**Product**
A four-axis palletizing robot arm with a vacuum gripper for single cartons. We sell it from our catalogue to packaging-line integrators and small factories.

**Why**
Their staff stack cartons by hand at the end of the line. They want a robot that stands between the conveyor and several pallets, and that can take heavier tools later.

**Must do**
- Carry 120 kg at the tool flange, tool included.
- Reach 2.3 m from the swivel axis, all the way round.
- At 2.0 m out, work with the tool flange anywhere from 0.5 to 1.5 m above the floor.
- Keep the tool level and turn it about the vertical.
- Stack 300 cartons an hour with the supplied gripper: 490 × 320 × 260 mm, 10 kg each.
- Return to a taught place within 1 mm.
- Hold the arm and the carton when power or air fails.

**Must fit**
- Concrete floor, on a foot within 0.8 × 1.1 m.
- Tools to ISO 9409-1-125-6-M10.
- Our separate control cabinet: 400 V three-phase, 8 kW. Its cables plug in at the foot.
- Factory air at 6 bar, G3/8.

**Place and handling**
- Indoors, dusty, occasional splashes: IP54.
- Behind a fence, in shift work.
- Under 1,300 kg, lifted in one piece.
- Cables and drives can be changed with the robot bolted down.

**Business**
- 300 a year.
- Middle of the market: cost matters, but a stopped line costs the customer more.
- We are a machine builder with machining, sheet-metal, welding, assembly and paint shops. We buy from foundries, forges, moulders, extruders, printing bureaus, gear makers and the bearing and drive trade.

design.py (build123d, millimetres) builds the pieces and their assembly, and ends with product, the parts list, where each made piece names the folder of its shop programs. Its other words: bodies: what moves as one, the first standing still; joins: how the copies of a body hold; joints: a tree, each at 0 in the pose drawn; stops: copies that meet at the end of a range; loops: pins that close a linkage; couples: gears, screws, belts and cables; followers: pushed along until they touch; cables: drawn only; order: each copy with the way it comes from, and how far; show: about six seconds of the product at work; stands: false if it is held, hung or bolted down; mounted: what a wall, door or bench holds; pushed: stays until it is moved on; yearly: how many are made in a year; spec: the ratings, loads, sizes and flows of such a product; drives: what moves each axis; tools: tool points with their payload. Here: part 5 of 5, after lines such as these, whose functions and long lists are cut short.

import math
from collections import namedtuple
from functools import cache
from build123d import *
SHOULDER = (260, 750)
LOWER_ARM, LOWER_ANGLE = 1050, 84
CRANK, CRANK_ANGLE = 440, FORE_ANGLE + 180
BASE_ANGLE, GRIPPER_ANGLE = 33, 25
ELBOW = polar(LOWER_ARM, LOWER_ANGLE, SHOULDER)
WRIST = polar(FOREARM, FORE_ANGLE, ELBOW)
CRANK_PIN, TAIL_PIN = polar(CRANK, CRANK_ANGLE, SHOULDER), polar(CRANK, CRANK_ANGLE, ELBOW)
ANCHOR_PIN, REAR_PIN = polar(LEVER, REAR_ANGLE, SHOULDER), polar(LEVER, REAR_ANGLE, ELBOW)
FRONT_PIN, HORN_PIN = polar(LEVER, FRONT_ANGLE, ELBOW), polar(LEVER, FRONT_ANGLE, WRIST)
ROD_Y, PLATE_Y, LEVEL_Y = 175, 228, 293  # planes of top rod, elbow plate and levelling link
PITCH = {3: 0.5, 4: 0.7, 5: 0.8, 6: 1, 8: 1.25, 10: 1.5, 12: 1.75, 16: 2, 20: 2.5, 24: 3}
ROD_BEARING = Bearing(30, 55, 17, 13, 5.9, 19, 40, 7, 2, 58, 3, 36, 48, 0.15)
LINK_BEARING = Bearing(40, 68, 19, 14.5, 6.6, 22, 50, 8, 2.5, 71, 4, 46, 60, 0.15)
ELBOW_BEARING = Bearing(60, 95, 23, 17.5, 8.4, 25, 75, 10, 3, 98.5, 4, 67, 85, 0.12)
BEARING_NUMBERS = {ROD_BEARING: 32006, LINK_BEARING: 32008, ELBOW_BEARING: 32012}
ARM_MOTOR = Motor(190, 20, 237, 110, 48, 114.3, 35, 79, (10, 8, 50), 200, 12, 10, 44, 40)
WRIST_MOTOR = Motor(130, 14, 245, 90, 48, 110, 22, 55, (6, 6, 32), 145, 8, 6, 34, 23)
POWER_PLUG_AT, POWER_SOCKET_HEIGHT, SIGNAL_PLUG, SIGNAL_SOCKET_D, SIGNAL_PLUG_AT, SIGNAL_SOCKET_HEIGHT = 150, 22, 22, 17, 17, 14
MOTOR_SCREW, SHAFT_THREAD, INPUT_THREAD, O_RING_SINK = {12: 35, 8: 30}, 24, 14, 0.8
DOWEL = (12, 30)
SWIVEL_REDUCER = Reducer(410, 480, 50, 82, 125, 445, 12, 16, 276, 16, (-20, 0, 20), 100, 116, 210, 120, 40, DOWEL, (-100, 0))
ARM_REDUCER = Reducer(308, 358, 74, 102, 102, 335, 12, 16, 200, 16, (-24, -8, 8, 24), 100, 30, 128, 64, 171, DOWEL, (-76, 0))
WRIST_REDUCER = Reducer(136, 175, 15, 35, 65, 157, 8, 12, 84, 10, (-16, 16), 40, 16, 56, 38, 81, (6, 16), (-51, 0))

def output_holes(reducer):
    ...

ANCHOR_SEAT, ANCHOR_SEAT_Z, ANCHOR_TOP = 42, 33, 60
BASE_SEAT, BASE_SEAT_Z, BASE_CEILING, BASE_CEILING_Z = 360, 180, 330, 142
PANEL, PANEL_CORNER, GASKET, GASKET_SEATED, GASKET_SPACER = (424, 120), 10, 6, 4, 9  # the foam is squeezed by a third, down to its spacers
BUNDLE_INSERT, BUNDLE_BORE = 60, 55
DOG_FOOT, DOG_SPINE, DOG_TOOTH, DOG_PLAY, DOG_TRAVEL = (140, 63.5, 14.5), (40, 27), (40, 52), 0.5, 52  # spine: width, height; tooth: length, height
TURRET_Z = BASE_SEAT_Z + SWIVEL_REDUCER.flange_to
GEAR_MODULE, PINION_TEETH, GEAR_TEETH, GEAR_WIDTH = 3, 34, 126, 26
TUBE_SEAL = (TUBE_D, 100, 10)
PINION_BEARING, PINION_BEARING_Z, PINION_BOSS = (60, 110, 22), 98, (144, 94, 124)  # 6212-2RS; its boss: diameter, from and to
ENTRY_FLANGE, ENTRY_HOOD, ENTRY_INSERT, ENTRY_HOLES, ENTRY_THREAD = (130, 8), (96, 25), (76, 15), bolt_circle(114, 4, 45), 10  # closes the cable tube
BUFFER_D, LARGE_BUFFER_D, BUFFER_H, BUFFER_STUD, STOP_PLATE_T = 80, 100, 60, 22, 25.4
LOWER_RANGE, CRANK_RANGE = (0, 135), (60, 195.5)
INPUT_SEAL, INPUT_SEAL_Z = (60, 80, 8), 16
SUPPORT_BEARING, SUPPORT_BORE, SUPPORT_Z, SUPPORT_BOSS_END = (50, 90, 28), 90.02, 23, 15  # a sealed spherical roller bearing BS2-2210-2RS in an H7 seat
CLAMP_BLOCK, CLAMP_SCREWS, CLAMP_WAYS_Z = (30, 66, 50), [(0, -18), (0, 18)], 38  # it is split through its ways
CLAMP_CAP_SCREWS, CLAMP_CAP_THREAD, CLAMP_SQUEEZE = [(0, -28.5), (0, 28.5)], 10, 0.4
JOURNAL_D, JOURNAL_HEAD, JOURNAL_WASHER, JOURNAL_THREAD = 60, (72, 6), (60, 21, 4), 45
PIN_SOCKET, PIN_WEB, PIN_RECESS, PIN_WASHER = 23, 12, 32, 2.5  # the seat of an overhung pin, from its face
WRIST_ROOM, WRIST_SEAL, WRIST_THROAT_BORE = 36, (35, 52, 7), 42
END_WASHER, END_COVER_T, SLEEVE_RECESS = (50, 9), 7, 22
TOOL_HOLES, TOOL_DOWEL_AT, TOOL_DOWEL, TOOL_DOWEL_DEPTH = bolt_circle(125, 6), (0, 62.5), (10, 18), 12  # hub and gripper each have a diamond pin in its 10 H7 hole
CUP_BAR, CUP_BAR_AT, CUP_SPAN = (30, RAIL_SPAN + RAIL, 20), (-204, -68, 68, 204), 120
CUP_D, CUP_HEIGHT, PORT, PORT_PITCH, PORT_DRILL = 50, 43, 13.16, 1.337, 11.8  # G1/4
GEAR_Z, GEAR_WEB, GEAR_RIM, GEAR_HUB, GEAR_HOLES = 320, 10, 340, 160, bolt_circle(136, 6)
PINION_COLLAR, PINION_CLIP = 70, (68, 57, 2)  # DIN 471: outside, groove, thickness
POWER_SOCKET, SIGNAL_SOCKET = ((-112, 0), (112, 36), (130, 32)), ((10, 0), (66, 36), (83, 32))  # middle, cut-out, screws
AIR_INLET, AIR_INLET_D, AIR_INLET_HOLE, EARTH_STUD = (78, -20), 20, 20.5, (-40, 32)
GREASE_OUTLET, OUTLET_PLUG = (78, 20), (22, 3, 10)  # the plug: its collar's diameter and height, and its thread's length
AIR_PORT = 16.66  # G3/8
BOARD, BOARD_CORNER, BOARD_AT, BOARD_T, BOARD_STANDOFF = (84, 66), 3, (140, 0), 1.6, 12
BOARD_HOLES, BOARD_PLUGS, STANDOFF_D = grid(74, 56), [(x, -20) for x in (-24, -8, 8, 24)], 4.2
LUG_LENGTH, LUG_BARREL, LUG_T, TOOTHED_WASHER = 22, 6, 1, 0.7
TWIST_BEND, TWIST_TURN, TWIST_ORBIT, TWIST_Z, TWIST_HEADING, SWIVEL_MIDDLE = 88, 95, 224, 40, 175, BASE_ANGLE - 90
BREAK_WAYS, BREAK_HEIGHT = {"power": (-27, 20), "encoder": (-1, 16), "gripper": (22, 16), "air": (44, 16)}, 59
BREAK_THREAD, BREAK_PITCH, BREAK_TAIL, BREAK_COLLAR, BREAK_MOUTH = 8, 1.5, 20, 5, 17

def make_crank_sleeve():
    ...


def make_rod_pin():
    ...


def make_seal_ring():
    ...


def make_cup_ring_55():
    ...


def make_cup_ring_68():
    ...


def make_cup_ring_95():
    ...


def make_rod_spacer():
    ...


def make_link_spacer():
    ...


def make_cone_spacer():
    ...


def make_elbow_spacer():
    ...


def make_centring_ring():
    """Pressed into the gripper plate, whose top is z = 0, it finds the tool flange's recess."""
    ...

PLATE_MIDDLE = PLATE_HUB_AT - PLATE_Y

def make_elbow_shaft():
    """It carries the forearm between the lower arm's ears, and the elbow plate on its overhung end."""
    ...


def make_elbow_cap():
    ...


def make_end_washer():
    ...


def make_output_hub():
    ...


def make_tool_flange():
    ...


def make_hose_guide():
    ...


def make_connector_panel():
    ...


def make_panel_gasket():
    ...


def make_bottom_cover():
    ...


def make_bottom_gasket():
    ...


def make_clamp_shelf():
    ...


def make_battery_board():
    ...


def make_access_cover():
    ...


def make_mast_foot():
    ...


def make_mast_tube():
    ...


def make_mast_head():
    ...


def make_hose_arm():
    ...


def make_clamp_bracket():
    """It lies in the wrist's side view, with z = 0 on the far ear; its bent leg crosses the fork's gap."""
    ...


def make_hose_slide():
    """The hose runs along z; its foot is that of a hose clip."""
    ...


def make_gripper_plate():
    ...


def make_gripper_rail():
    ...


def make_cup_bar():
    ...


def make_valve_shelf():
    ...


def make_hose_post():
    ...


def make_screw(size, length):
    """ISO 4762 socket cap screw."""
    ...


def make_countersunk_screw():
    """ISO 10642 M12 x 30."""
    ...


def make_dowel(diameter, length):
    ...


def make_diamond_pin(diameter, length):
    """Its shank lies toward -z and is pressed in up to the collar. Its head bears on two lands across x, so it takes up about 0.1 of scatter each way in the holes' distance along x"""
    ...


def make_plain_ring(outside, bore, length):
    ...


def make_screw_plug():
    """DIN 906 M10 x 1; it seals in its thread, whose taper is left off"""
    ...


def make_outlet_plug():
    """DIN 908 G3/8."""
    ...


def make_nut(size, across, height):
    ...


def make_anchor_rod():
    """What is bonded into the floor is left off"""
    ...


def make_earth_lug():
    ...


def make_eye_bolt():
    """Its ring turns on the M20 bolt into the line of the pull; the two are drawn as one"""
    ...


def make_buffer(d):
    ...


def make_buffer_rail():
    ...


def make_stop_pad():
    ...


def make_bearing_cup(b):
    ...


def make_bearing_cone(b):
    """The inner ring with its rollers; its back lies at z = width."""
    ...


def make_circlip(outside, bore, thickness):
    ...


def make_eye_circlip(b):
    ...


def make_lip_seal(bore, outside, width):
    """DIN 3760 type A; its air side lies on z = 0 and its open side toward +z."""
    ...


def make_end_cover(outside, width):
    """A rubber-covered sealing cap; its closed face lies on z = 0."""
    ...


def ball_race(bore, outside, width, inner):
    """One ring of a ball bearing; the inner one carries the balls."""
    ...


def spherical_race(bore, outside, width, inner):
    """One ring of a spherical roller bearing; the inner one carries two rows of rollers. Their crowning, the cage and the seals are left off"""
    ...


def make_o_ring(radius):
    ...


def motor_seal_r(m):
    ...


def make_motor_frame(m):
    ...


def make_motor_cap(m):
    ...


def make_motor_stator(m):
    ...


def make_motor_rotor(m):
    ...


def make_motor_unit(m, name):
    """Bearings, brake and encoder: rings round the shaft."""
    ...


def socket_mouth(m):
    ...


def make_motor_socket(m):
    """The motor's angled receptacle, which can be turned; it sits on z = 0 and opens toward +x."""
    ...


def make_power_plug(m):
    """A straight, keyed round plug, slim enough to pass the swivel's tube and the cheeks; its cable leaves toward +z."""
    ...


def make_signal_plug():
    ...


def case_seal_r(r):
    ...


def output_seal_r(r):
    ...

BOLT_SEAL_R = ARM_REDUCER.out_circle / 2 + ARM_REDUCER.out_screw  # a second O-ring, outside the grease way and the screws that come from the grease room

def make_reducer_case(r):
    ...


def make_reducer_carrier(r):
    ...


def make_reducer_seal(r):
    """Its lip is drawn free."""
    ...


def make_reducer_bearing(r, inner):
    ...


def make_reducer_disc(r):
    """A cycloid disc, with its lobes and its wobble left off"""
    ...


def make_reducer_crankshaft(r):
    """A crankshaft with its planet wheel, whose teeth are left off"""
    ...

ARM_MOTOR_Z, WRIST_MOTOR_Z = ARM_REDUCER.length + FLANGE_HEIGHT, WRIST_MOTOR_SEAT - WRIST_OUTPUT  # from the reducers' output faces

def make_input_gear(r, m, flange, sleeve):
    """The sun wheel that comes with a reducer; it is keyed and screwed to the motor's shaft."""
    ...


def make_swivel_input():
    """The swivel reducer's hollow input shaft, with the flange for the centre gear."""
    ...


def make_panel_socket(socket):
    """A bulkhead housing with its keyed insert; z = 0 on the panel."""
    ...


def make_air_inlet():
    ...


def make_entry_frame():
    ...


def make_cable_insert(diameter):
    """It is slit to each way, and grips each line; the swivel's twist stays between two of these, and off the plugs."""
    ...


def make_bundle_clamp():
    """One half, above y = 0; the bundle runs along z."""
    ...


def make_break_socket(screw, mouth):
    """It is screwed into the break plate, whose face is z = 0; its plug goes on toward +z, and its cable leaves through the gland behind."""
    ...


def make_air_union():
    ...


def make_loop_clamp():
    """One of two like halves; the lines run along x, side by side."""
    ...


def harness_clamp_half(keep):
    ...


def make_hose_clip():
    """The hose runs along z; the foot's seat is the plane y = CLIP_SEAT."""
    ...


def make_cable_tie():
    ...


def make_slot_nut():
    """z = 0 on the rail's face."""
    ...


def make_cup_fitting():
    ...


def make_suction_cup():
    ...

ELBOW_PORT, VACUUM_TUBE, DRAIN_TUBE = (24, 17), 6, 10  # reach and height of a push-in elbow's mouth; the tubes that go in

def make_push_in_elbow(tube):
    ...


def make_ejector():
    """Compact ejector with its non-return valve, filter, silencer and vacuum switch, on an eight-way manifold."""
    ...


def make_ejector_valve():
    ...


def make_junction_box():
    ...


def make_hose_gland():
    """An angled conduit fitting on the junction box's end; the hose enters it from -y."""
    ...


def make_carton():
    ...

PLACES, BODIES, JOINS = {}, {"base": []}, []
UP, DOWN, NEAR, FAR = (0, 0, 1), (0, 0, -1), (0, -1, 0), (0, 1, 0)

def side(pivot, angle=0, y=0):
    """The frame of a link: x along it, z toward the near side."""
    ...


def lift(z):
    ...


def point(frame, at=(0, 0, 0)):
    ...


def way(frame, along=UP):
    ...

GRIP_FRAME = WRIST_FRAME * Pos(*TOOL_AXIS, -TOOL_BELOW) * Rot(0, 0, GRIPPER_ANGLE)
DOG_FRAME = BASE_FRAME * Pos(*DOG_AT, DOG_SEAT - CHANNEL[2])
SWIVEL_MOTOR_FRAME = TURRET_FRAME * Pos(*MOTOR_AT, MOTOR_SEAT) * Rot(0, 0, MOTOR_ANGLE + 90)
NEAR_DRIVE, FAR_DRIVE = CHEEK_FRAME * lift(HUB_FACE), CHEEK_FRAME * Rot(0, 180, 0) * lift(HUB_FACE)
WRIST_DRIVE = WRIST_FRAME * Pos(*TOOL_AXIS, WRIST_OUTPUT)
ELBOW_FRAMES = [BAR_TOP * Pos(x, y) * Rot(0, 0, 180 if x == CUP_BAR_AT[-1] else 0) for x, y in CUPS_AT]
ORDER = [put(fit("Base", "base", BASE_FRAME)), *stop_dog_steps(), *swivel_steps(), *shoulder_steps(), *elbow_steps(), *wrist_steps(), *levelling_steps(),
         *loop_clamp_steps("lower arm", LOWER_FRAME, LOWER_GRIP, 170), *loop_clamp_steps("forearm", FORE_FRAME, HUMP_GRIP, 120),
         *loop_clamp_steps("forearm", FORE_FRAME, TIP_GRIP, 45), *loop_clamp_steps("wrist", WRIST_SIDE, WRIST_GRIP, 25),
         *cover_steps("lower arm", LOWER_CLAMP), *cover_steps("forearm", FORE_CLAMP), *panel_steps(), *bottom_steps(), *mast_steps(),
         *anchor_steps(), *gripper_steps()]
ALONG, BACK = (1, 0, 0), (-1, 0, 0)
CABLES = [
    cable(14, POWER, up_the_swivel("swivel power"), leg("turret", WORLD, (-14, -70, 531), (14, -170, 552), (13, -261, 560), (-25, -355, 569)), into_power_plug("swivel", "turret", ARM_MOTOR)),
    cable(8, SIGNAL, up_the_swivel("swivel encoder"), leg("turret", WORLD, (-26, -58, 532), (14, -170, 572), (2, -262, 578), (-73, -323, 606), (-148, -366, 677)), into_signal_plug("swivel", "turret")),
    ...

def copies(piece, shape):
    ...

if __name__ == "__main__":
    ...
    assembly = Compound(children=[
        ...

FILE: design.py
        *copies("Crank sleeve", make_crank_sleeve()),  # Crank sleeve
        *copies("Rod pin", make_rod_pin()),  # Rod pin
        *copies("Seal ring", make_seal_ring()),  # Seal ring
        *copies("Cone spacer", make_cone_spacer()),  # Cone spacer
        *copies("Elbow spacer", make_elbow_spacer()),  # Elbow spacer
        *copies("Rod spacer", make_rod_spacer()),  # Rod spacer
        *copies("Link spacer", make_link_spacer()),  # Link spacer
        *copies("Cup ring 55", make_cup_ring_55()),  # Cup ring 55
        *copies("Cup ring 68", make_cup_ring_68()),  # Cup ring 68
        *copies("Cup ring 95", make_cup_ring_95()),  # Cup ring 95
        *copies("Elbow shaft", make_elbow_shaft()),  # Elbow shaft
        *copies("Elbow cap", make_elbow_cap()),  # Elbow cap
        *copies("End washer", make_end_washer()),  # End washer
        *copies("Output hub", make_output_hub()),  # Output hub
        *copies("Tool flange", make_tool_flange()),  # Tool flange
        *copies("Centring ring", make_centring_ring()),  # Centring ring
        *copies("Connector panel", make_connector_panel()),  # Connector panel
        *copies("Panel gasket", make_panel_gasket()),  # Panel gasket
        *copies("Clamp shelf", make_clamp_shelf()),  # Clamp shelf
        *copies("Bottom cover", make_bottom_cover()),  # Bottom cover
        *copies("Bottom gasket", make_bottom_gasket()),  # Bottom gasket
        *copies("Battery board", make_battery_board()),  # Battery board
        *copies("Access cover", make_access_cover()),  # Access cover
        *copies("Clamp bracket", make_clamp_bracket()),  # Clamp bracket
        *copies("Mast foot", make_mast_foot()),  # Mast foot
        *copies("Mast tube", make_mast_tube()),  # Mast tube
        *copies("Mast head", make_mast_head()),  # Mast head
        *copies("Hose guide", make_hose_guide()),  # Hose guide
        *copies("Hose arm", make_hose_arm()),  # Hose arm
        *copies("Hose slide", make_hose_slide()),  # Hose slide
        *copies("Gripper plate", make_gripper_plate()),  # Gripper plate

        *copies("Gripper rail", make_gripper_rail()),  # Gripper rail
        *copies("Cup bar", make_cup_bar()),  # Cup bar
        *copies("Valve shelf", make_valve_shelf()),  # Valve shelf
        *copies("Hose post", make_hose_post()),  # Hose post
        *copies("Arm motor frame", make_motor_frame(ARM_MOTOR)),  # Arm motor frame
        *copies("Arm motor cap", make_motor_cap(ARM_MOTOR)),  # Arm motor cap
        *copies("Arm motor stator", make_motor_stator(ARM_MOTOR)),  # Arm motor stator
        *copies("Arm motor rotor", make_motor_rotor(ARM_MOTOR)),  # Arm motor rotor
        *copies("Arm motor front bearing", make_motor_unit(ARM_MOTOR, "front bearing")),  # Arm motor front bearing
        *copies("Arm motor rear bearing", make_motor_unit(ARM_MOTOR, "rear bearing")),  # Arm motor rear bearing
        *copies("Arm motor brake", make_motor_unit(ARM_MOTOR, "brake")),  # Arm motor brake
        *copies("Arm motor encoder", make_motor_unit(ARM_MOTOR, "encoder")),  # Arm motor encoder
        *copies("Arm motor O-ring", make_o_ring(motor_seal_r(ARM_MOTOR))),  # Arm motor O-ring
        *copies("Arm motor socket", make_motor_socket(ARM_MOTOR)),  # Arm motor socket
        *copies("Arm power plug", make_power_plug(ARM_MOTOR)),  # Arm power plug
        *copies("Wrist motor frame", make_motor_frame(WRIST_MOTOR)),  # Wrist motor frame
        *copies("Wrist motor cap", make_motor_cap(WRIST_MOTOR)),  # Wrist motor cap
        *copies("Wrist motor stator", make_motor_stator(WRIST_MOTOR)),  # Wrist motor stator
        *copies("Wrist motor rotor", make_motor_rotor(WRIST_MOTOR)),  # Wrist motor rotor
        *copies("Wrist motor front bearing", make_motor_unit(WRIST_MOTOR, "front bearing")),  # Wrist motor front bearing
        *copies("Wrist motor rear bearing", make_motor_unit(WRIST_MOTOR, "rear bearing")),  # Wrist motor rear bearing
        *copies("Wrist motor brake", make_motor_unit(WRIST_MOTOR, "brake")),  # Wrist motor brake
        *copies("Wrist motor encoder", make_motor_unit(WRIST_MOTOR, "encoder")),  # Wrist motor encoder
        *copies("Wrist motor O-ring", make_o_ring(motor_seal_r(WRIST_MOTOR))),  # Wrist motor O-ring
        *copies("Wrist motor socket", make_motor_socket(WRIST_MOTOR)),  # Wrist motor socket
        *copies("Wrist power plug", make_power_plug(WRIST_MOTOR)),  # Wrist power plug
        *copies("Encoder plug", make_signal_plug()),  # Encoder plug
        *copies("Swivel reducer case", make_reducer_case(SWIVEL_REDUCER)),  # Swivel reducer case
        *copies("Swivel reducer carrier", make_reducer_carrier(SWIVEL_REDUCER)),  # Swivel reducer carrier
        *copies("Swivel reducer disc", make_reducer_disc(SWIVEL_REDUCER)),  # Swivel reducer disc
        *copies("Swivel reducer crankshaft", make_reducer_crankshaft(SWIVEL_REDUCER)),  # Swivel reducer crankshaft
        *copies("Swivel reducer seal", make_reducer_seal(SWIVEL_REDUCER)),  # Swivel reducer seal
        *copies("Swivel reducer outer race", make_reducer_bearing(SWIVEL_REDUCER, inner=False)),  # Swivel reducer outer race
        *copies("Swivel reducer inner race", make_reducer_bearing(SWIVEL_REDUCER, inner=True)),  # Swivel reducer inner race
        *copies("Swivel reducer case O-ring", make_o_ring(case_seal_r(SWIVEL_REDUCER))),  # Swivel reducer case O-ring
        *copies("Swivel reducer output O-ring", make_o_ring(output_seal_r(SWIVEL_REDUCER))),  # Swivel reducer output O-ring
        *copies("Swivel reducer input", make_swivel_input()),  # Swivel reducer input
        *copies("Arm reducer case", make_reducer_case(ARM_REDUCER)),  # Arm reducer case
        *copies("Arm reducer carrier", make_reducer_carrier(ARM_REDUCER)),  # Arm reducer carrier
        *copies("Arm reducer disc", make_reducer_disc(ARM_REDUCER)),  # Arm reducer disc
        *copies("Arm reducer crankshaft", make_reducer_crankshaft(ARM_REDUCER)),  # Arm reducer crankshaft
        *copies("Arm reducer seal", make_reducer_seal(ARM_REDUCER)),  # Arm reducer seal
        *copies("Arm reducer outer race", make_reducer_bearing(ARM_REDUCER, inner=False)),  # Arm reducer outer race
        *copies("Arm reducer inner race", make_reducer_bearing(ARM_REDUCER, inner=True)),  # Arm reducer inner race
        *copies("Arm reducer case O-ring", make_o_ring(case_seal_r(ARM_REDUCER))),  # Arm reducer case O-ring
        *copies("Arm reducer output O-ring", make_o_ring(output_seal_r(ARM_REDUCER))),  # Arm reducer output O-ring
        *copies("Arm reducer input", make_input_gear(ARM_REDUCER, ARM_MOTOR, ARM_MOTOR_Z, INPUT_SEAL[0])),  # Arm reducer input
        *copies("Wrist reducer case", make_reducer_case(WRIST_REDUCER)),  # Wrist reducer case
        *copies("Wrist reducer carrier", make_reducer_carrier(WRIST_REDUCER)),  # Wrist reducer carrier
        *copies("Wrist reducer disc", make_reducer_disc(WRIST_REDUCER)),  # Wrist reducer disc
        *copies("Wrist reducer crankshaft", make_reducer_crankshaft(WRIST_REDUCER)),  # Wrist reducer crankshaft
        *copies("Wrist reducer seal", make_reducer_seal(WRIST_REDUCER)),  # Wrist reducer seal
        *copies("Wrist reducer outer race", make_reducer_bearing(WRIST_REDUCER, inner=False)),  # Wrist reducer outer race
        *copies("Wrist reducer inner race", make_reducer_bearing(WRIST_REDUCER, inner=True)),  # Wrist reducer inner race
        *copies("Wrist reducer case O-ring", make_o_ring(case_seal_r(WRIST_REDUCER))),  # Wrist reducer case O-ring
        *copies("Wrist reducer output O-ring", make_o_ring(output_seal_r(WRIST_REDUCER))),  # Wrist reducer output O-ring
        *copies("Wrist reducer input", make_input_gear(WRIST_REDUCER, WRIST_MOTOR, WRIST_MOTOR_Z, WRIST_SEAL[0])),  # Wrist reducer input
        *copies("Bearing cup 32006", make_bearing_cup(ROD_BEARING)),  # Bearing cup 32006
        *copies("Bearing cone 32006", make_bearing_cone(ROD_BEARING)),  # Bearing cone 32006
        *copies("Circlip 55", make_eye_circlip(ROD_BEARING)),  # Circlip 55
        *copies("Lip seal 40x55", make_lip_seal(ROD_BEARING.land, ROD_BEARING.od, ROD_BEARING.seal)),  # Lip seal 40x55
        *copies("Bearing cup 32008", make_bearing_cup(LINK_BEARING)),  # Bearing cup 32008
        *copies("Bearing cone 32008", make_bearing_cone(LINK_BEARING)),  # Bearing cone 32008
        *copies("Circlip 68", make_eye_circlip(LINK_BEARING)),  # Circlip 68
        *copies("Lip seal 50x68", make_lip_seal(LINK_BEARING.land, LINK_BEARING.od, LINK_BEARING.seal)),  # Lip seal 50x68
        *copies("Bearing cup 32012", make_bearing_cup(ELBOW_BEARING)),  # Bearing cup 32012
        *copies("Bearing cone 32012", make_bearing_cone(ELBOW_BEARING)),  # Bearing cone 32012
        *copies("Circlip 95", make_eye_circlip(ELBOW_BEARING)),  # Circlip 95
        *copies("Lip seal 75x95", make_lip_seal(ELBOW_BEARING.land, ELBOW_BEARING.od, ELBOW_BEARING.seal)),  # Lip seal 75x95
        *copies("Support bearing outer", spherical_race(*SUPPORT_BEARING, inner=False)),  # Support bearing outer
        *copies("Support bearing inner", spherical_race(*SUPPORT_BEARING, inner=True)),  # Support bearing inner
        *copies("Journal washer", make_plain_ring(*JOURNAL_WASHER)),  # Journal washer
        *copies("Pinion bearing outer", ball_race(*PINION_BEARING, inner=False)),  # Pinion bearing outer
        *copies("Pinion bearing inner", ball_race(*PINION_BEARING, inner=True)),  # Pinion bearing inner
        *copies("Shaft circlip 60", make_circlip(*PINION_CLIP)),  # Shaft circlip 60
        *copies("Lip seal 80x100", make_lip_seal(*TUBE_SEAL)),  # Lip seal 80x100
        *copies("Lip seal 60x80", make_lip_seal(*INPUT_SEAL)),  # Lip seal 60x80
        *copies("Lip seal 35x52", make_lip_seal(*WRIST_SEAL)),  # Lip seal 35x52
        *copies("End cover 50", make_end_cover(LINK_BEARING.land, 5)),  # End cover 50
        *copies("End cover 55", make_end_cover(ROD_BEARING.od, END_COVER_T)),  # End cover 55
        *copies("End cover 68", make_end_cover(LINK_BEARING.od, END_COVER_T)),  # End cover 68
        *copies("Arm reducer bolt O-ring", make_o_ring(BOLT_SEAL_R)),  # Arm reducer bolt O-ring
        *copies("Swivel reducer bolt O-ring", make_o_ring(BOLT_SEAL_R)),  # Swivel reducer bolt O-ring
        *copies("Tube O-ring", make_o_ring(SWIVEL_REDUCER.pilot / 2 + O_RING_SINK)),  # Tube O-ring
        *copies("Stop pad", make_stop_pad()),  # Stop pad
        *copies("Cable entry frame", make_entry_frame()),  # Cable entry frame
        *copies("Cable entry insert", make_cable_insert(ENTRY_INSERT[0])),  # Cable entry insert
        *copies("Bundle clamp", make_bundle_clamp()),  # Bundle clamp
        *copies("Bundle insert", make_cable_insert(BUNDLE_INSERT)),  # Bundle insert
        *copies("Power break socket", make_break_socket(BREAK_WAYS["power"][1], WRIST_MOTOR.socket)),  # Power break socket
        *copies("Signal break socket", make_break_socket(BREAK_WAYS["encoder"][1], SIGNAL_SOCKET_D)),  # Signal break socket
        *copies("Air union", make_air_union()),  # Air union
        *copies("Gasket spacer", make_plain_ring(GASKET_SPACER, 6.4, GASKET_SEATED)),  # Gasket spacer
        *copies("Washer M12", make_plain_ring(24, 13, PIN_WASHER)),  # Washer M12
        *copies("Buffer", make_buffer(BUFFER_D)),  # Buffer
        *copies("Large buffer", make_buffer(LARGE_BUFFER_D)),  # Large buffer
        *copies("Buffer rail", make_buffer_rail()),  # Buffer rail
        *copies("Grease plug", make_screw_plug()),  # Grease plug
        *copies("Eye bolt", make_eye_bolt()),  # Eye bolt
        *copies("Power socket", make_panel_socket(POWER_SOCKET)),  # Power socket
        *copies("Signal socket", make_panel_socket(SIGNAL_SOCKET)),  # Signal socket
        *copies("Air inlet", make_air_inlet()),  # Air inlet
        *copies("Air inlet nut", make_nut(AIR_INLET_D, 24, 4)),  # Air inlet nut
        *copies("Grease outlet", make_air_inlet()),  # Grease outlet
        *copies("Grease outlet nut", make_nut(AIR_INLET_D, 24, 4)),  # Grease outlet nut
        *copies("Outlet plug", make_outlet_plug()),  # Outlet plug
        *copies("Drain elbow", make_push_in_elbow(DRAIN_TUBE)),  # Drain elbow
        *copies("Anchor rod", make_anchor_rod()),  # Anchor rod
        *copies("Washer M20", make_plain_ring(37, 21, 3)),  # Washer M20
        *copies("Nut M20", make_nut(20, 30, 18)),  # Nut M20
        *copies("Earth lug", make_earth_lug()),  # Earth lug
        *copies("Toothed washer M6", make_plain_ring(11, 6.4, TOOTHED_WASHER)),  # Toothed washer M6
        *copies("Nut M6", make_nut(6, 10, 5.2)),  # Nut M6
        *copies("Standoff", make_plain_ring(STANDOFF_D, 3, BOARD_STANDOFF)),  # Standoff
        *copies("Harness clamp", harness_clamp_half(Keep.BOTTOM)),  # Harness clamp
        *copies("Harness clamp cap", harness_clamp_half(Keep.TOP)),  # Harness clamp cap
        *copies("Loop clamp", make_loop_clamp()),  # Loop clamp
        *copies("Hose clip", make_hose_clip()),  # Hose clip
        *copies("Cable tie", make_cable_tie()),  # Cable tie
        *copies("Slot nut", make_slot_nut()),  # Slot nut
        *copies("Cup fitting", make_cup_fitting()),  # Cup fitting
        *copies("Suction cup", make_suction_cup()),  # Suction cup
        *copies("Push-in elbow", make_push_in_elbow(VACUUM_TUBE)),  # Push-in elbow
        *copies("Ejector", make_ejector()),  # Ejector
        *copies("Ejector valve", make_ejector_valve()),  # Ejector valve
        *copies("Junction box", make_junction_box()),  # Junction box
        *copies("Hose gland", make_hose_gland()),  # Hose gland
        *copies("Carton", make_carton()),  # Carton
        *copies("Dowel 12x30", make_dowel(*DOWEL)),  # Dowel 12x30
        *copies("Diamond pin 12x30", make_diamond_pin(*DOWEL)),  # Diamond pin 12x30
        *copies("Diamond pin 10x18", make_diamond_pin(*TOOL_DOWEL)),  # Diamond pin 10x18
        *copies("Diamond pin 6x16", make_diamond_pin(*WRIST_REDUCER.dowel)),  # Diamond pin 6x16
        *copies("Countersunk screw M12x30", make_countersunk_screw()),  # Countersunk screw M12x30
        *copies("Screw M3x8", make_screw(3, 8)),  # Screw M3x8
        *copies("Screw M4x10", make_screw(4, 10)),  # Screw M4x10
        *copies("Screw M4x16", make_screw(4, 16)),  # Screw M4x16
        *copies("Screw M4x20", make_screw(4, 20)),  # Screw M4x20
        *copies("Screw M5x12", make_screw(5, 12)),  # Screw M5x12
        *copies("Screw M5x16", make_screw(5, 16)),  # Screw M5x16
        *copies("Screw M5x30", make_screw(5, 30)),  # Screw M5x30
        *copies("Screw M6x12", make_screw(6, 12)),  # Screw M6x12
        *copies("Screw M6x16", make_screw(6, 16)),  # Screw M6x16
        *copies("Screw M6x20", make_screw(6, 20)),  # Screw M6x20
        *copies("Screw M6x35", make_screw(6, 35)),  # Screw M6x35
        *copies("Screw M6x50", make_screw(6, 50)),  # Screw M6x50
        *copies("Screw M6x60", make_screw(6, 60)),  # Screw M6x60
        *copies("Screw M6x75", make_screw(6, 75)),  # Screw M6x75
        *copies("Screw M8x10", make_screw(8, 10)),  # Screw M8x10
        *copies("Screw M8x16", make_screw(8, 16)),  # Screw M8x16
        *copies("Screw M8x20", make_screw(8, 20)),  # Screw M8x20
        *copies("Screw M8x30", make_screw(8, 30)),  # Screw M8x30
        *copies("Screw M8x35", make_screw(8, 35)),  # Screw M8x35
        *copies("Screw M10x25", make_screw(10, 25)),  # Screw M10x25
        *copies("Screw M10x30", make_screw(10, 30)),  # Screw M10x30
        *copies("Screw M10x70", make_screw(10, 70)),  # Screw M10x70
        *copies("Screw M10x80", make_screw(10, 80)),  # Screw M10x80
        *copies("Screw M12x30", make_screw(12, 30)),  # Screw M12x30
        *copies("Screw M12x35", make_screw(12, 35)),  # Screw M12x35
        *copies("Screw M12x50", make_screw(12, 50)),  # Screw M12x50
        *copies("Screw M12x60", make_screw(12, 60)),  # Screw M12x60
        *copies("Screw M16x45", make_screw(16, 45)),  # Screw M16x45
        *copies("Screw M16x50", make_screw(16, 50)),  # Screw M16x50
        *copies("Screw M16x55", make_screw(16, 55)),  # Screw M16x55
        *copies("Screw M16x60", make_screw(16, 60)),  # Screw M16x60
        *copies("Screw M16x65", make_screw(16, 65)),  # Screw M16x65
        *copies("Screw M16x110", make_screw(16, 110)),  # Screw M16x110
        *copies("Screw M20x45", make_screw(20, 45)),  # Screw M20x45
    ])


# ---------------------------------------------------------------- the product
ORANGE, BLACK = "#d9801a paint", "#18181a paint"
PAINTED_SCREWS = ("Screw M8x10", "Screw M12x60", "Screw M16x60", "Screw M12x50")
IRON, LIGHT_ALLOY, ALLOY_STEEL, STEEL, ALUMINIUM = "ductile iron", "aluminium A356", "alloy steel 42CrMo4", "mild steel S235", "aluminium 6061-T6"


def made(material, finish, *names):
    return {name: {"folder": name.lower().replace(" ", "_"), "material": material, "finish": finish} for name in names}


def bought(name, material, finish, grams, *threads):
    return {"bought": name, "material": material, "finish": finish, "grams": grams} | ({"threads": list(threads)} if threads else {})


def thread(d, start, end, at=(0, 0), male=False, pitch=None):
    return {"male": male, "d": d, "pitch": pitch or PITCH[d], "from": [*at, start], "to": [*at, end]}


def motor_pieces(size, m, name, grams):
    frame, cap, stator, rotor, bearing, brake, encoder = grams
    socket = lambda d, pitch, y, length, z: {"male": True, "d": d, "pitch": pitch, "from": [0, -y, z], "to": [0, length - y, z]}
    return {f"{size} motor frame": bought(name, "aluminium", BLACK, frame),
            f"{size} motor socket": bought(name, "zinc", BLACK, 4 * m.plug, {"male": True, "d": m.socket, "pitch": 1, "from": point(socket_mouth(m)), "to": point(socket_mouth(m), (0, 0, -12))}),
            f"{size} motor cap": bought(name, "aluminium", BLACK, cap, socket(SIGNAL_SOCKET_D, 1, m.cap / 2 + SIGNAL_SOCKET_HEIGHT, 11, m.cap_length - SIGNAL_PLUG_AT)),
            f"{size} motor stator": bought(name, "electrical steel and copper", "copper", stator),
            f"{size} motor rotor": bought(name, "steel", "steel", rotor, thread(m.end_screw, -m.shaft_length, SHAFT_THREAD - m.shaft_length)),
            f"{size} motor front bearing": bought(name, "bearing steel", "ground steel", bearing), f"{size} motor rear bearing": bought(name, "bearing steel", "ground steel", bearing),
            f"{size} motor brake": bought(name, "steel", "blackened steel", brake), f"{size} motor encoder": bought(name, "PC", "green plastic", encoder),
            f"{size} motor O-ring": bought(name, "rubber NBR", "black rubber", 2),
            f"{size} power plug": bought(f"straight circular plug M{m.socket} for motor and brake, keyed, 630 V {70 if m == ARM_MOTOR else 28} A", "zinc", BLACK, 4 * m.socket, thread(m.socket, -10, 0, pitch=1))}


def reducer_pieces(size, r, name, finish, grams, *input_threads):
    case, carrier, cycloid, crankshaft, outer, inner, sun = grams
    outputs = [thread(r.out_screw, 0, 2 * r.out_screw, at) for at in output_holes(r) if r != ARM_REDUCER]
    steel = lambda g, *threads: bought(name, "bearing steel", "ground steel", g, *threads)
    return {f"{size} reducer case": bought(name, IRON, finish, case), f"{size} reducer carrier": bought(name, "steel", "blackened steel", carrier, *outputs),
            f"{size} reducer disc": steel(cycloid), f"{size} reducer crankshaft": steel(crankshaft), f"{size} reducer outer race": steel(outer), f"{size} reducer inner race": steel(inner),
            f"{size} reducer input": steel(sun, *input_threads), f"{size} reducer seal": bought(name, "rubber NBR", "black rubber", r.body // 2),
            f"{size} reducer case O-ring": bought(name, "rubber NBR", "black rubber", 4), f"{size} reducer output O-ring": bought(name, "rubber NBR", "black rubber", 1),
            **({f"{size} reducer bolt O-ring": bought(name, "rubber NBR", "black rubber", 3)} if r != WRIST_REDUCER else {})}


def break_socket(name, line, mouth):
    return bought(name, "zinc", "nickel", 3 * mouth, thread(BREAK_WAYS[line][1], 0, -BREAK_THREAD, male=True, pitch=BREAK_PITCH), thread(mouth, BREAK_MOUTH, BREAK_COLLAR, male=True, pitch=1))


def seal(bore, outside, width):
    return {f"Lip seal {bore}x{outside}": bought(f"rotary shaft seal {bore} x {outside} x {width}, type A, nbr", "rubber", "black rubber", round(outside * width / 16))}


def pivot_pieces(b, cup, cone):
    name = f"taper roller bearing {BEARING_NUMBERS[b]}, {b.bore} x {b.od} x {b.width}"
    return {f"Bearing cup {BEARING_NUMBERS[b]}": bought(name, "bearing steel 100Cr6", "ground steel", cup), f"Bearing cone {BEARING_NUMBERS[b]}": bought(name, "bearing steel 100Cr6", "ground steel", cone),
            f"Circlip {b.od}": bought(f"bore circlip {b.od} x {b.clip} without lugs, for the DIN 472 groove {b.groove}", "spring steel", "blackened spring steel", round(b.od * b.clip / 10))} | seal(b.land, b.od, b.seal)


ARM_REDUCER_NAME = "two-stage cycloidal reducer, 171 to 1, 4410 N m, 11000 N m peak, with main bearings and input gear"
GEAR_GRADE, GEAR_STEEL = f"module {GEAR_MODULE}, case-hardened to 60 HRC, flanks ground to ISO 1328 grade 5", "case-hardening steel 16MnCr5"
CABLE_ENTRY = "round split cable entry IP54, ten ways, with strain relief"
SUPPORT, CUP = "sealed spherical roller bearing BS2-2210-2RS, 50 x 90 x 28", "bellows suction cup 50 mm, 1.5 folds, NBR, G1/4 male, 66 N"
PINION_SUPPORT = "deep groove ball bearing 6212-2RS, clearance C3, 60 x 110 x 22"
HARNESS_CLAMP = "split cable clamp, four ways, with threaded inserts"
EJECTOR = "compact vacuum ejector 24 V 4 W with normally open suction valve, blow-off valve, non-return valve, filter, silencer, vacuum switch and eight-way manifold"
JUNCTION_BOX = "junction box IP65 with terminals, air bulkhead and angled conduit fitting"
PIECES = {
    **made(IRON, ORANGE, "Base", "Turret", "Near cheek", "Far cheek", "Lower arm", "Crank", "Drive link", "Levelling link", "Elbow plate", "Top rod"),
    **made(LIGHT_ALLOY, ORANGE, "Forearm", "Wrist body"),
    **made("steel C45", ORANGE, "Motor flange", "Elbow cap", "Pin sleeve", "Crank sleeve"),
    **made("steel C45", "blackened steel", "Output hub", "Tool flange", "Tube flange", "End washer", "Centring ring"),
    **made("steel C45", "steel", "Rod spacer", "Link spacer", "Cone spacer", "Elbow spacer", "Cup ring 55", "Cup ring 68", "Cup ring 95"),
    **made(ALLOY_STEEL, "ground steel", "Crank journal", "Link pin", "Wrist pin", "Rod pin", "Elbow shaft", "Seal ring"),
    **made(ALLOY_STEEL, ORANGE, "Stop peg"),
    **made(ALLOY_STEEL, "blackened steel", "Stop dog"),
    **made("structural steel S355", ORANGE, "Dog keeper", "Front stop plate", "Rear stop plate"),
    **made("acetal (POM)", "black plastic", "Tube bush"),
    **made("PA12", "black plastic", "Mouth liner", "Hose slide"),
    **made(STEEL, ORANGE, "Cheek shim", "Connector panel", "Clamp shelf", "Bottom cover", "Break plate", "Access cover", "Mast foot", "Mast tube", "Mast head", "Hose arm"),
    **made(STEEL, BLACK, "Hose post", "Clamp bracket"),
    **made(STEEL, "blackened steel", "Cable tube"),
    **made(ALUMINIUM, ORANGE, "Hose guide"),
    **made(ALUMINIUM, "aluminium", "Gripper plate", "Cup bar", "Valve shelf"),
    **made("aluminium 6063-T6", "aluminium", "Gripper rail"),
    **made("foam", "black rubber", "Panel gasket", "Bottom gasket"),
    **made("FR4", "green plastic", "Battery board"),
    **motor_pieces("Arm", ARM_MOTOR, "AC servo motor 400 V 5.5 kW, 35 N m at 1500 rpm, 87 N m peak, 3000 rpm at most, with shaft seal, thermal protector, 24 V holding brake of 72 N m and 23-bit multi-turn absolute encoder", (8800, 250, 9000, 5500, 350, 2800, 150)),
    **motor_pieces("Wrist", WRIST_MOTOR, "AC servo motor 400 V 2 kW, 6.4 N m, 19 N m peak, 3000 rpm, with shaft seal, thermal protector, 24 V holding brake and 23-bit multi-turn absolute encoder", (4000, 190, 4000, 2400, 100, 1200, 100)),
    "Encoder plug": bought("circular plug M17 for an encoder or signals, keyed, 9 poles", "zinc", BLACK, 45, thread(SIGNAL_SOCKET_D, -8, 0, pitch=1)),
    **reducer_pieces("Swivel", SWIVEL_REDUCER, "hollow two-stage cycloidal reducer, 40 to 1, 3140 N m, 7840 N m peak, with main bearings", ORANGE, (22000, 30000, 8000, 1500, 1800, 2600, 5500),
                     *[thread(8, GEAR_Z - BASE_SEAT_Z, GEAR_Z - BASE_SEAT_Z - INPUT_THREAD, at) for at in GEAR_HOLES]),
    "Centre gear": bought(f"centre gear for the hollow reducer, {GEAR_TEETH} teeth, {GEAR_GRADE}", GEAR_STEEL, "ground steel", 10600),
    "Swivel pinion": bought(f"input pinion for the hollow reducer, {PINION_TEETH} teeth, {GEAR_GRADE}", GEAR_STEEL, "ground steel", 4000),
    **reducer_pieces("Arm", ARM_REDUCER, ARM_REDUCER_NAME, "blackened steel", (11000, 16000, 4200, 1000, 800, 1400, 1300)),
    "Tube O-ring": bought("O-ring 100 x 2, nbr", "rubber NBR", "black rubber", 1),
    **reducer_pieces("Wrist", WRIST_REDUCER, "two-stage cycloidal reducer, 81 to 1, 412 N m, 1030 N m peak, with main bearings and input gear", ORANGE, (2000, 2200, 520, 120, 100, 170, 290)),
    **pivot_pieces(ROD_BEARING, 55, 115), **pivot_pieces(LINK_BEARING, 89, 181), **pivot_pieces(ELBOW_BEARING, 190, 400),
    "Support bearing outer": bought(SUPPORT, "bearing steel 100Cr6", "ground steel", 300), "Support bearing inner": bought(SUPPORT, "bearing steel 100Cr6", "ground steel", 420),
    **seal(*TUBE_SEAL), **seal(*INPUT_SEAL), **seal(*WRIST_SEAL),
    "Journal washer": bought("large washer ISO 7093 M20, 21 x 60 x 4", "steel", "zinc steel", 78),
    "Pinion bearing outer": bought(PINION_SUPPORT, "bearing steel 100Cr6", "ground steel", 360), "Pinion bearing inner": bought(PINION_SUPPORT, "bearing steel 100Cr6", "ground steel", 430),
    "Shaft circlip 60": bought("shaft circlip DIN 471 60 x 2, groove 57", "spring steel", "blackened spring steel", 13),
    **{f"End cover {d}": bought(f"sealing cap {d} x {width}, nbr on steel", "rubber", ORANGE, d // 3) for d, width in ((50, 5), (55, END_COVER_T), (68, END_COVER_T))},
    **{name: bought(f"polyurethane stop buffer {d} x {BUFFER_H}, 90 Shore A, steel-faced, stud M16", "polyurethane rubber", "black rubber", grams, thread(16, 0, -BUFFER_STUD, male=True))
       for name, d, grams in (("Buffer", BUFFER_D, 620), ("Large buffer", LARGE_BUFFER_D, 950))},
    "Buffer rail": bought("polyurethane buffer rail 80 x 55, 100 long, 95 Shore A, bonded to a 10 mm steel plate", "polyurethane rubber", "#d9801a rubber", 980),
    "Stop pad": bought("polyurethane bumper pad 44 x 20 x 14, 90 Shore A", "polyurethane rubber", "black rubber", 15),
    "Grease plug": bought("taper screw plug DIN906 M10x1, steel, hexagon socket 5", STEEL, ORANGE, 4, thread(10, 0, -8, male=True, pitch=1)),
    "Bundle clamp": bought(f"clamp half for a {BUNDLE_INSERT} mm rubber insert", "PA6", "black plastic", 65), "Bundle insert": bought(f"slit rubber cable insert {BUNDLE_INSERT} mm, ten ways", "rubber NBR", "black rubber", 35),
    "Cable entry frame": bought(CABLE_ENTRY, "PA6", "black plastic", 130), "Cable entry insert": bought(CABLE_ENTRY, "rubber NBR", "black rubber", 65),
    "Gasket spacer": bought("spacer sleeve 9 x 6.4 x 4, zinc-plated steel", "steel", "zinc steel", 1), "Washer M12": {"bought": "ISO7089 M12"},
    "Eye bolt": bought("swivel eye bolt M20, 2300 kg in any direction, forged alloy steel, zinc-flake coated", "forged alloy steel", "zinc steel", 450, thread(20, 0, -30, male=True)),
    "Power socket": bought("heavy-duty bulkhead connector size 24B with gasket and strain relief, keyed, with earth: five clip-in modules of 2 x 70 A, 1000 V for axes 1 to 3, one of 8 x 16 A for axis 4 and the brakes", "aluminium", "grey paint", 380),
    "Signal socket": bought("heavy-duty bulkhead connector size 10B with gasket and strain relief, keyed: three clip-in modules of 17 poles for encoders, batteries and gripper", "aluminium", "grey paint", 220),
    **dict.fromkeys(("Air inlet", "Grease outlet"), bought("bulkhead push-in fitting G3/8, 10 mm tube, 10 bar", "brass", "nickel", 60, thread(AIR_INLET_D, 0, -22, male=True, pitch=1.5), thread(AIR_PORT, 16, 4, pitch=PORT_PITCH))),
    **dict.fromkeys(("Air inlet nut", "Grease outlet nut"), bought("panel nut M20x1.5", "brass", "nickel", 5, thread(AIR_INLET_D, 0, 4, pitch=1.5))),
    "Outlet plug": bought("screw plug DIN 908 G3/8 with sealing ring, hexagon socket 8", STEEL, "zinc steel", 22, thread(AIR_PORT, 0, -OUTLET_PLUG[2], male=True, pitch=PORT_PITCH)),
    "Drain elbow": bought("push-in elbow G1/4, 10 mm tube, 10 bar", "brass", "nickel", 34, thread(PORT, 0, -9, male=True, pitch=PORT_PITCH)),
    "Harness clamp": bought(HARNESS_CLAMP, "PA6", "black plastic", 80, *[thread(6, 0, 16, at) for at in CLAMP_SCREWS], *[thread(4, CLAMP_WAYS_Z, CLAMP_WAYS_Z - CLAMP_CAP_THREAD, at) for at in CLAMP_CAP_SCREWS]),
    "Loop clamp": bought("clamp half, four ways side by side", "PA6", "black plastic", 17),
    "Power break socket": break_socket("screw-in receptacle M23 for motor and brake, keyed, 630 V 28 A, with cable gland", "power", WRIST_MOTOR.socket),
    "Signal break socket": break_socket("screw-in receptacle M17, 9 poles, with cable gland; encoder and gripper are keyed differently", "encoder", SIGNAL_SOCKET_D),
    "Air union": bought("bulkhead push-in union M16x1.5, 10 mm tube, 10 bar", "brass", "nickel", 35, thread(BREAK_WAYS["air"][1], 0, -BREAK_TAIL, male=True, pitch=BREAK_PITCH)),
    "Harness clamp cap": bought(HARNESS_CLAMP, "PA6", "black plastic", 22),
    "Hose clip": bought("conduit clip for 38 mm corrugated hose", "PA6", "black plastic", 22),
    "Cable tie": bought("cable tie 370 x 7.6", "PA6", "white plastic", 4) | {"flexible": True},
    "Slot nut": bought("T-slot nut for profile, slot 8, M8, steel", STEEL, "zinc steel", 13, thread(8, -1.5, -10.8)),
    "Cup fitting": bought(CUP, "brass", "nickel", 23, thread(PORT, 0, 9.5, male=True, pitch=PORT_PITCH)), "Suction cup": bought(CUP, "rubber NBR", "black rubber", 12),
    "Push-in elbow": bought("push-in elbow G1/4, 6 mm tube, 10 bar", "brass", "nickel", 21, thread(PORT, 0, -9, male=True, pitch=PORT_PITCH)),
    "Ejector": bought(EJECTOR, "aluminium", "aluminium", 750), "Ejector valve": bought(EJECTOR, "PBT", "black plastic", 60),
    "Junction box": bought(JUNCTION_BOX, "aluminium", "#b9b9c6 paint", 700), "Hose gland": bought(JUNCTION_BOX, "PA6", "black plastic", 90),
    "Carton": bought("filled carton 490 x 320 x 260", "card", "#c9a238 paint", 10000) | {"prop": True},
    "Anchor rod": bought("bonded anchor rod M20", STEEL, "zinc steel", 148, thread(20, 0, ANCHOR_TOP, male=True)), "Washer M20": {"bought": "ISO7089 M20"}, "Nut M20": {"bought": "ISO4032 M20"},
    "Earth lug": bought("ring terminal M6, 6 mm2, crimped", "copper", "tin", 3), "Nut M6": {"bought": "ISO4032 M6"},
    "Toothed washer M6": bought("toothed lock washer DIN 6797 M6", "spring steel", "zinc steel", 0.35),
    "Standoff": {"bought": f"STANDOFF M3x{BOARD_STANDOFF}"}, "Dowel 12x30": {"bought": "ISO2338 12x30"}, "Countersunk screw M12x30": {"bought": "ISO10642 M12x30"},
    **{f"Diamond pin {d}x{length}": bought(f"diamond locating pin {d} x {length} with collar, hardened and ground, press-fit shank p6", "tool steel", "ground steel", grams)
       for (d, length), grams in ((DOWEL, 23), (TOOL_DOWEL, 10), (WRIST_REDUCER.dowel, 3.5))},
    # The screws are class 12.9. Each goes in with thread locker, which also seals those that come from a grease room or pass the panel
    **{name: {"bought": name.replace("Screw", "ISO4762"), "finish": ORANGE if name in PAINTED_SCREWS else "blackened steel"} for name in PLACES if name.startswith("Screw")},
}


def hinge(name, on, moves, at, axis=FAR, **more):
    return {"name": name, "type": "hinge", "on": on, "moves": moves, "at": list(at) if len(at) == 3 else [at[0], 0, at[1]], "axis": axis, **more}


def drive(joint, motor, number, rated, peak, speed):
    return {"joint": joint, "by": [f"{motor} motor stator-{number}", f"{motor} motor rotor-{number}"], "rated": rated, "peak": peak, "speed": speed, "brake": True}


def geared(follows, joint, ratio, size, number):
    return {"follows": follows, "drive": joint, "ratio": ratio, "between": [f"{size} reducer input-{number}", f"{size} reducer crankshaft-{3 * number}"], "unit": True}


product = {
    "name": "Four-axis palletizing robot",
    "yearly": 300,
    "pieces": PIECES,
    "bodies": BODIES,
    "joins": JOINS,

    "joints": [
        hinge("swivel", "base", "turret", (0, 0, TURRET_Z), UP, range=[SWIVEL_MIDDLE - 180, SWIVEL_MIDDLE + 180]),
        # Axes 2 and 3 reach their ends only together: the controller keeps 30 to 150 degrees between the arms, which meet their buffers at 24.5 and 151.5.
        # With the hose mast fitted it also stops the forearm at 95 degrees down. The ranges are each axis's own, on the bare arm
        hinge("lower arm", "turret", "lower arm", SHOULDER, range=[LOWER_ANGLE - a for a in LOWER_RANGE[::-1]], after={"crank": -11.5}),
        hinge("crank", "turret", "crank", SHOULDER, range=[CRANK_ANGLE - a for a in CRANK_RANGE[::-1]], after={"lower arm": 47}),
        # The pivots of the three parallelograms swing only as far as axes 2 and 3 take them, and have no range of their own
        hinge("elbow", "lower arm", "forearm", ELBOW),
        hinge("crank pin", "crank", "drive link", CRANK_PIN),
        hinge("anchor pin", "turret", "levelling link", (ANCHOR_PIN[0], LEVEL_Y, ANCHOR_PIN[1])),
        hinge("plate pivot", "lower arm", "elbow plate", point(side(ELBOW) * lift(PLATE_MIDDLE))),
        hinge("front pin", "elbow plate", "top rod", (FRONT_PIN[0], ROD_Y, FRONT_PIN[1])),
        hinge("wrist pivot", "forearm", "wrist", WRIST),
        # The range is the flange's. With this gripper the controller allows a quarter turn each way, which lays a carton in any direction and draws 105 of hose from the arch
        hinge("tool", "wrist", "tool", point(WRIST_DRIVE), UP, range=[-360 - GRIPPER_ANGLE, 360 - GRIPPER_ANGLE]),
        {"name": "stop dog", "type": "slide", "on": "base", "moves": "stop dog", "at": point(DOG_FRAME), "axis": way(DOG_FRAME, ALONG), "range": [-DOG_TRAVEL, DOG_TRAVEL]},
        hinge("centre gear", "turret", "centre gear", (0, 0, GEAR_Z), UP),
        hinge("swivel rotor", "turret", "swivel rotor", point(SWIVEL_MOTOR_FRAME), UP),
        hinge("lower arm rotor", "turret", "lower arm rotor", point(FAR_DRIVE * lift(ARM_MOTOR_Z))),
        hinge("crank rotor", "turret", "crank rotor", point(NEAR_DRIVE * lift(ARM_MOTOR_Z))),
        hinge("tool rotor", "wrist", "tool rotor", point(WRIST_DRIVE * lift(WRIST_MOTOR_Z)), UP),
    ],
    "stops": [{"joint": "stop dog", "at": side * DOG_TRAVEL, "between": ["Stop dog-1", f"Stop pad-{k}"]} for k, side in ((1, -1), (2, 1))],
    "followers": [{"joint": "stop dog", "between": ["Stop dog-1", "Stop peg-1"], "pushed": True}],
    "loops": [
        {"between": ["drive link", "forearm"], "at": point(side(TAIL_PIN)), "axis": FAR},
        {"between": ["levelling link", "elbow plate"], "at": point(side(REAR_PIN, 0, LEVEL_Y)), "axis": FAR},
        {"between": ["top rod", "wrist"], "at": point(side(HORN_PIN, 0, ROD_Y)), "axis": FAR},
    ],
    "couples": [
        geared("centre gear", "swivel", -SWIVEL_REDUCER.ratio, "Swivel", 1),
        {"follows": "swivel rotor", "drive": "centre gear", "ratio": -GEAR_TEETH / PINION_TEETH, "between": ["Swivel pinion-1", "Centre gear-1"]},
        geared("lower arm rotor", "lower arm", ARM_REDUCER.ratio, "Arm", 1),
        geared("crank rotor", "crank", ARM_REDUCER.ratio, "Arm", 2),
        geared("tool rotor", "tool", WRIST_REDUCER.ratio, "Wrist", 1),
    ],
    # The ratings are the reducers'; at 80% efficiency each motor gives as much or more.
    # Weight and payload ask at most 3500 N m of axis 2, with the lower arm level, and 2100 N m of axis 3, with the forearm level.
    "drives": [drive("swivel", "Arm", 1, 3100, 7800, 120), drive("lower arm", "Arm", 2, 4400, 11000, 105), drive("crank", "Arm", 3, 4400, 11000, 105), drive("tool", "Wrist", 1, 410, 1030, 220)],
    # The payload is the arm's, at its flange. This gripper is rated for one carton of 10 kg: its eight cups hold 528 N, on which the carton slides at 21 m/s2 (friction 0.5) and peels at 20.
    # With a carton on them the controller keeps moves and stops under 5 m/s2, and the flange under 1.75 m.
    "tools": [{"on": "Tool flange-1", "at": point(GRIP_FRAME), "payload_kg": 120}],
    # The cabinet feeds the two sockets on the base:
    # 560 V DC link, four servo drivers: axes 1 to 3 take 21 A rated and 52 A peak through 4 x 4 mm2, axis 4 takes 5 A and 15 A through 4 x 1.5 mm2.
    # Fuses and isolator are in the cabinet. Each motor is earthed by its cable's fourth core; base and panel each have a wire of their own to the power socket.
    # 24 V, 5 A, switched: four brake outputs of 1 A on the pair in each motor cable.
    # 24 V, 1 A, not switched by a stop: the ejector's two valves (an output of 0.1 A each) and its vacuum switch (an input), on the gripper cable.
    # 5 V, 1 A: four encoders, each to its driver by a shielded cable; the battery board keeps their turn counts with 3.6 V, 0.2 mA, behind a 50 mA fuse.
    # The stop buttons on cabinet and pendant ramp the axes down, then cut the drivers' torque and the brake rail. In a mains failure the braking motors feed the DC link,
    # and a buffer module holds the 24 V for 2 s, so that the axes ramp down in the same way. The ejector sucks while its valves have no current,
    # so a carton stays on through both; the non-return valve holds the vacuum if the air fails.
    # Only a tripped driver closes its brake at speed: 19 to 20 m/s2 from axis 1, and up to 35 from axis 2, which can shed the carton. The cell's fence is built to stop one: it is 2.4 m high and withstands 500 J.
    # All moving lines are robot grade: 180 degrees of twist a metre, and bends of five diameters.
    # Air, 6 bar: inlet on the base, 10 mm tube to the ejector, 6 mm tubes from its manifold to the cups.
    "cables": CABLES,
    "order": ORDER,
    "show": [
        {"move": {"lower arm": -14, "crank": -12}, "seconds": 0.8},
        {"move": {"swivel": -182, "tool": 90}, "seconds": 2.6},
        {"move": {"lower arm": 32, "crank": 7}, "seconds": 1.1},
        {"move": {"lower arm": -14, "crank": -12}, "seconds": 1.1},
        {"move": {"swivel": 0, "tool": -60}, "seconds": 2.6},
        {"move": {"tool": 0, "lower arm": 0, "crank": 0}, "seconds": 0.8},
    ],
    # It is bolted down, and works behind the cell's fence, whose gate is in the stop circuit.
    "stands": False,
    "mounted": ["Base-1", *[name for name in BODIES["base"] if name.startswith("Anchor rod")]],
    "spec": {"grams": 1155000, "volts": 400, "watts": 8000, "ip": 54, "mates": [["Tool flange-1", "PCD 125"], ["Air inlet-1", "G3/8"]],
             "flows": [{"of": "air", "bar": 0.6, "in": point(ELBOW_FRAMES[0], (0, 0, -CUP_BAR[2] - 20)), "out": point(ELBOW_FRAMES[0], (ELBOW_PORT[0] - 2, 0, ELBOW_PORT[1])), "bore": 4}]},
}
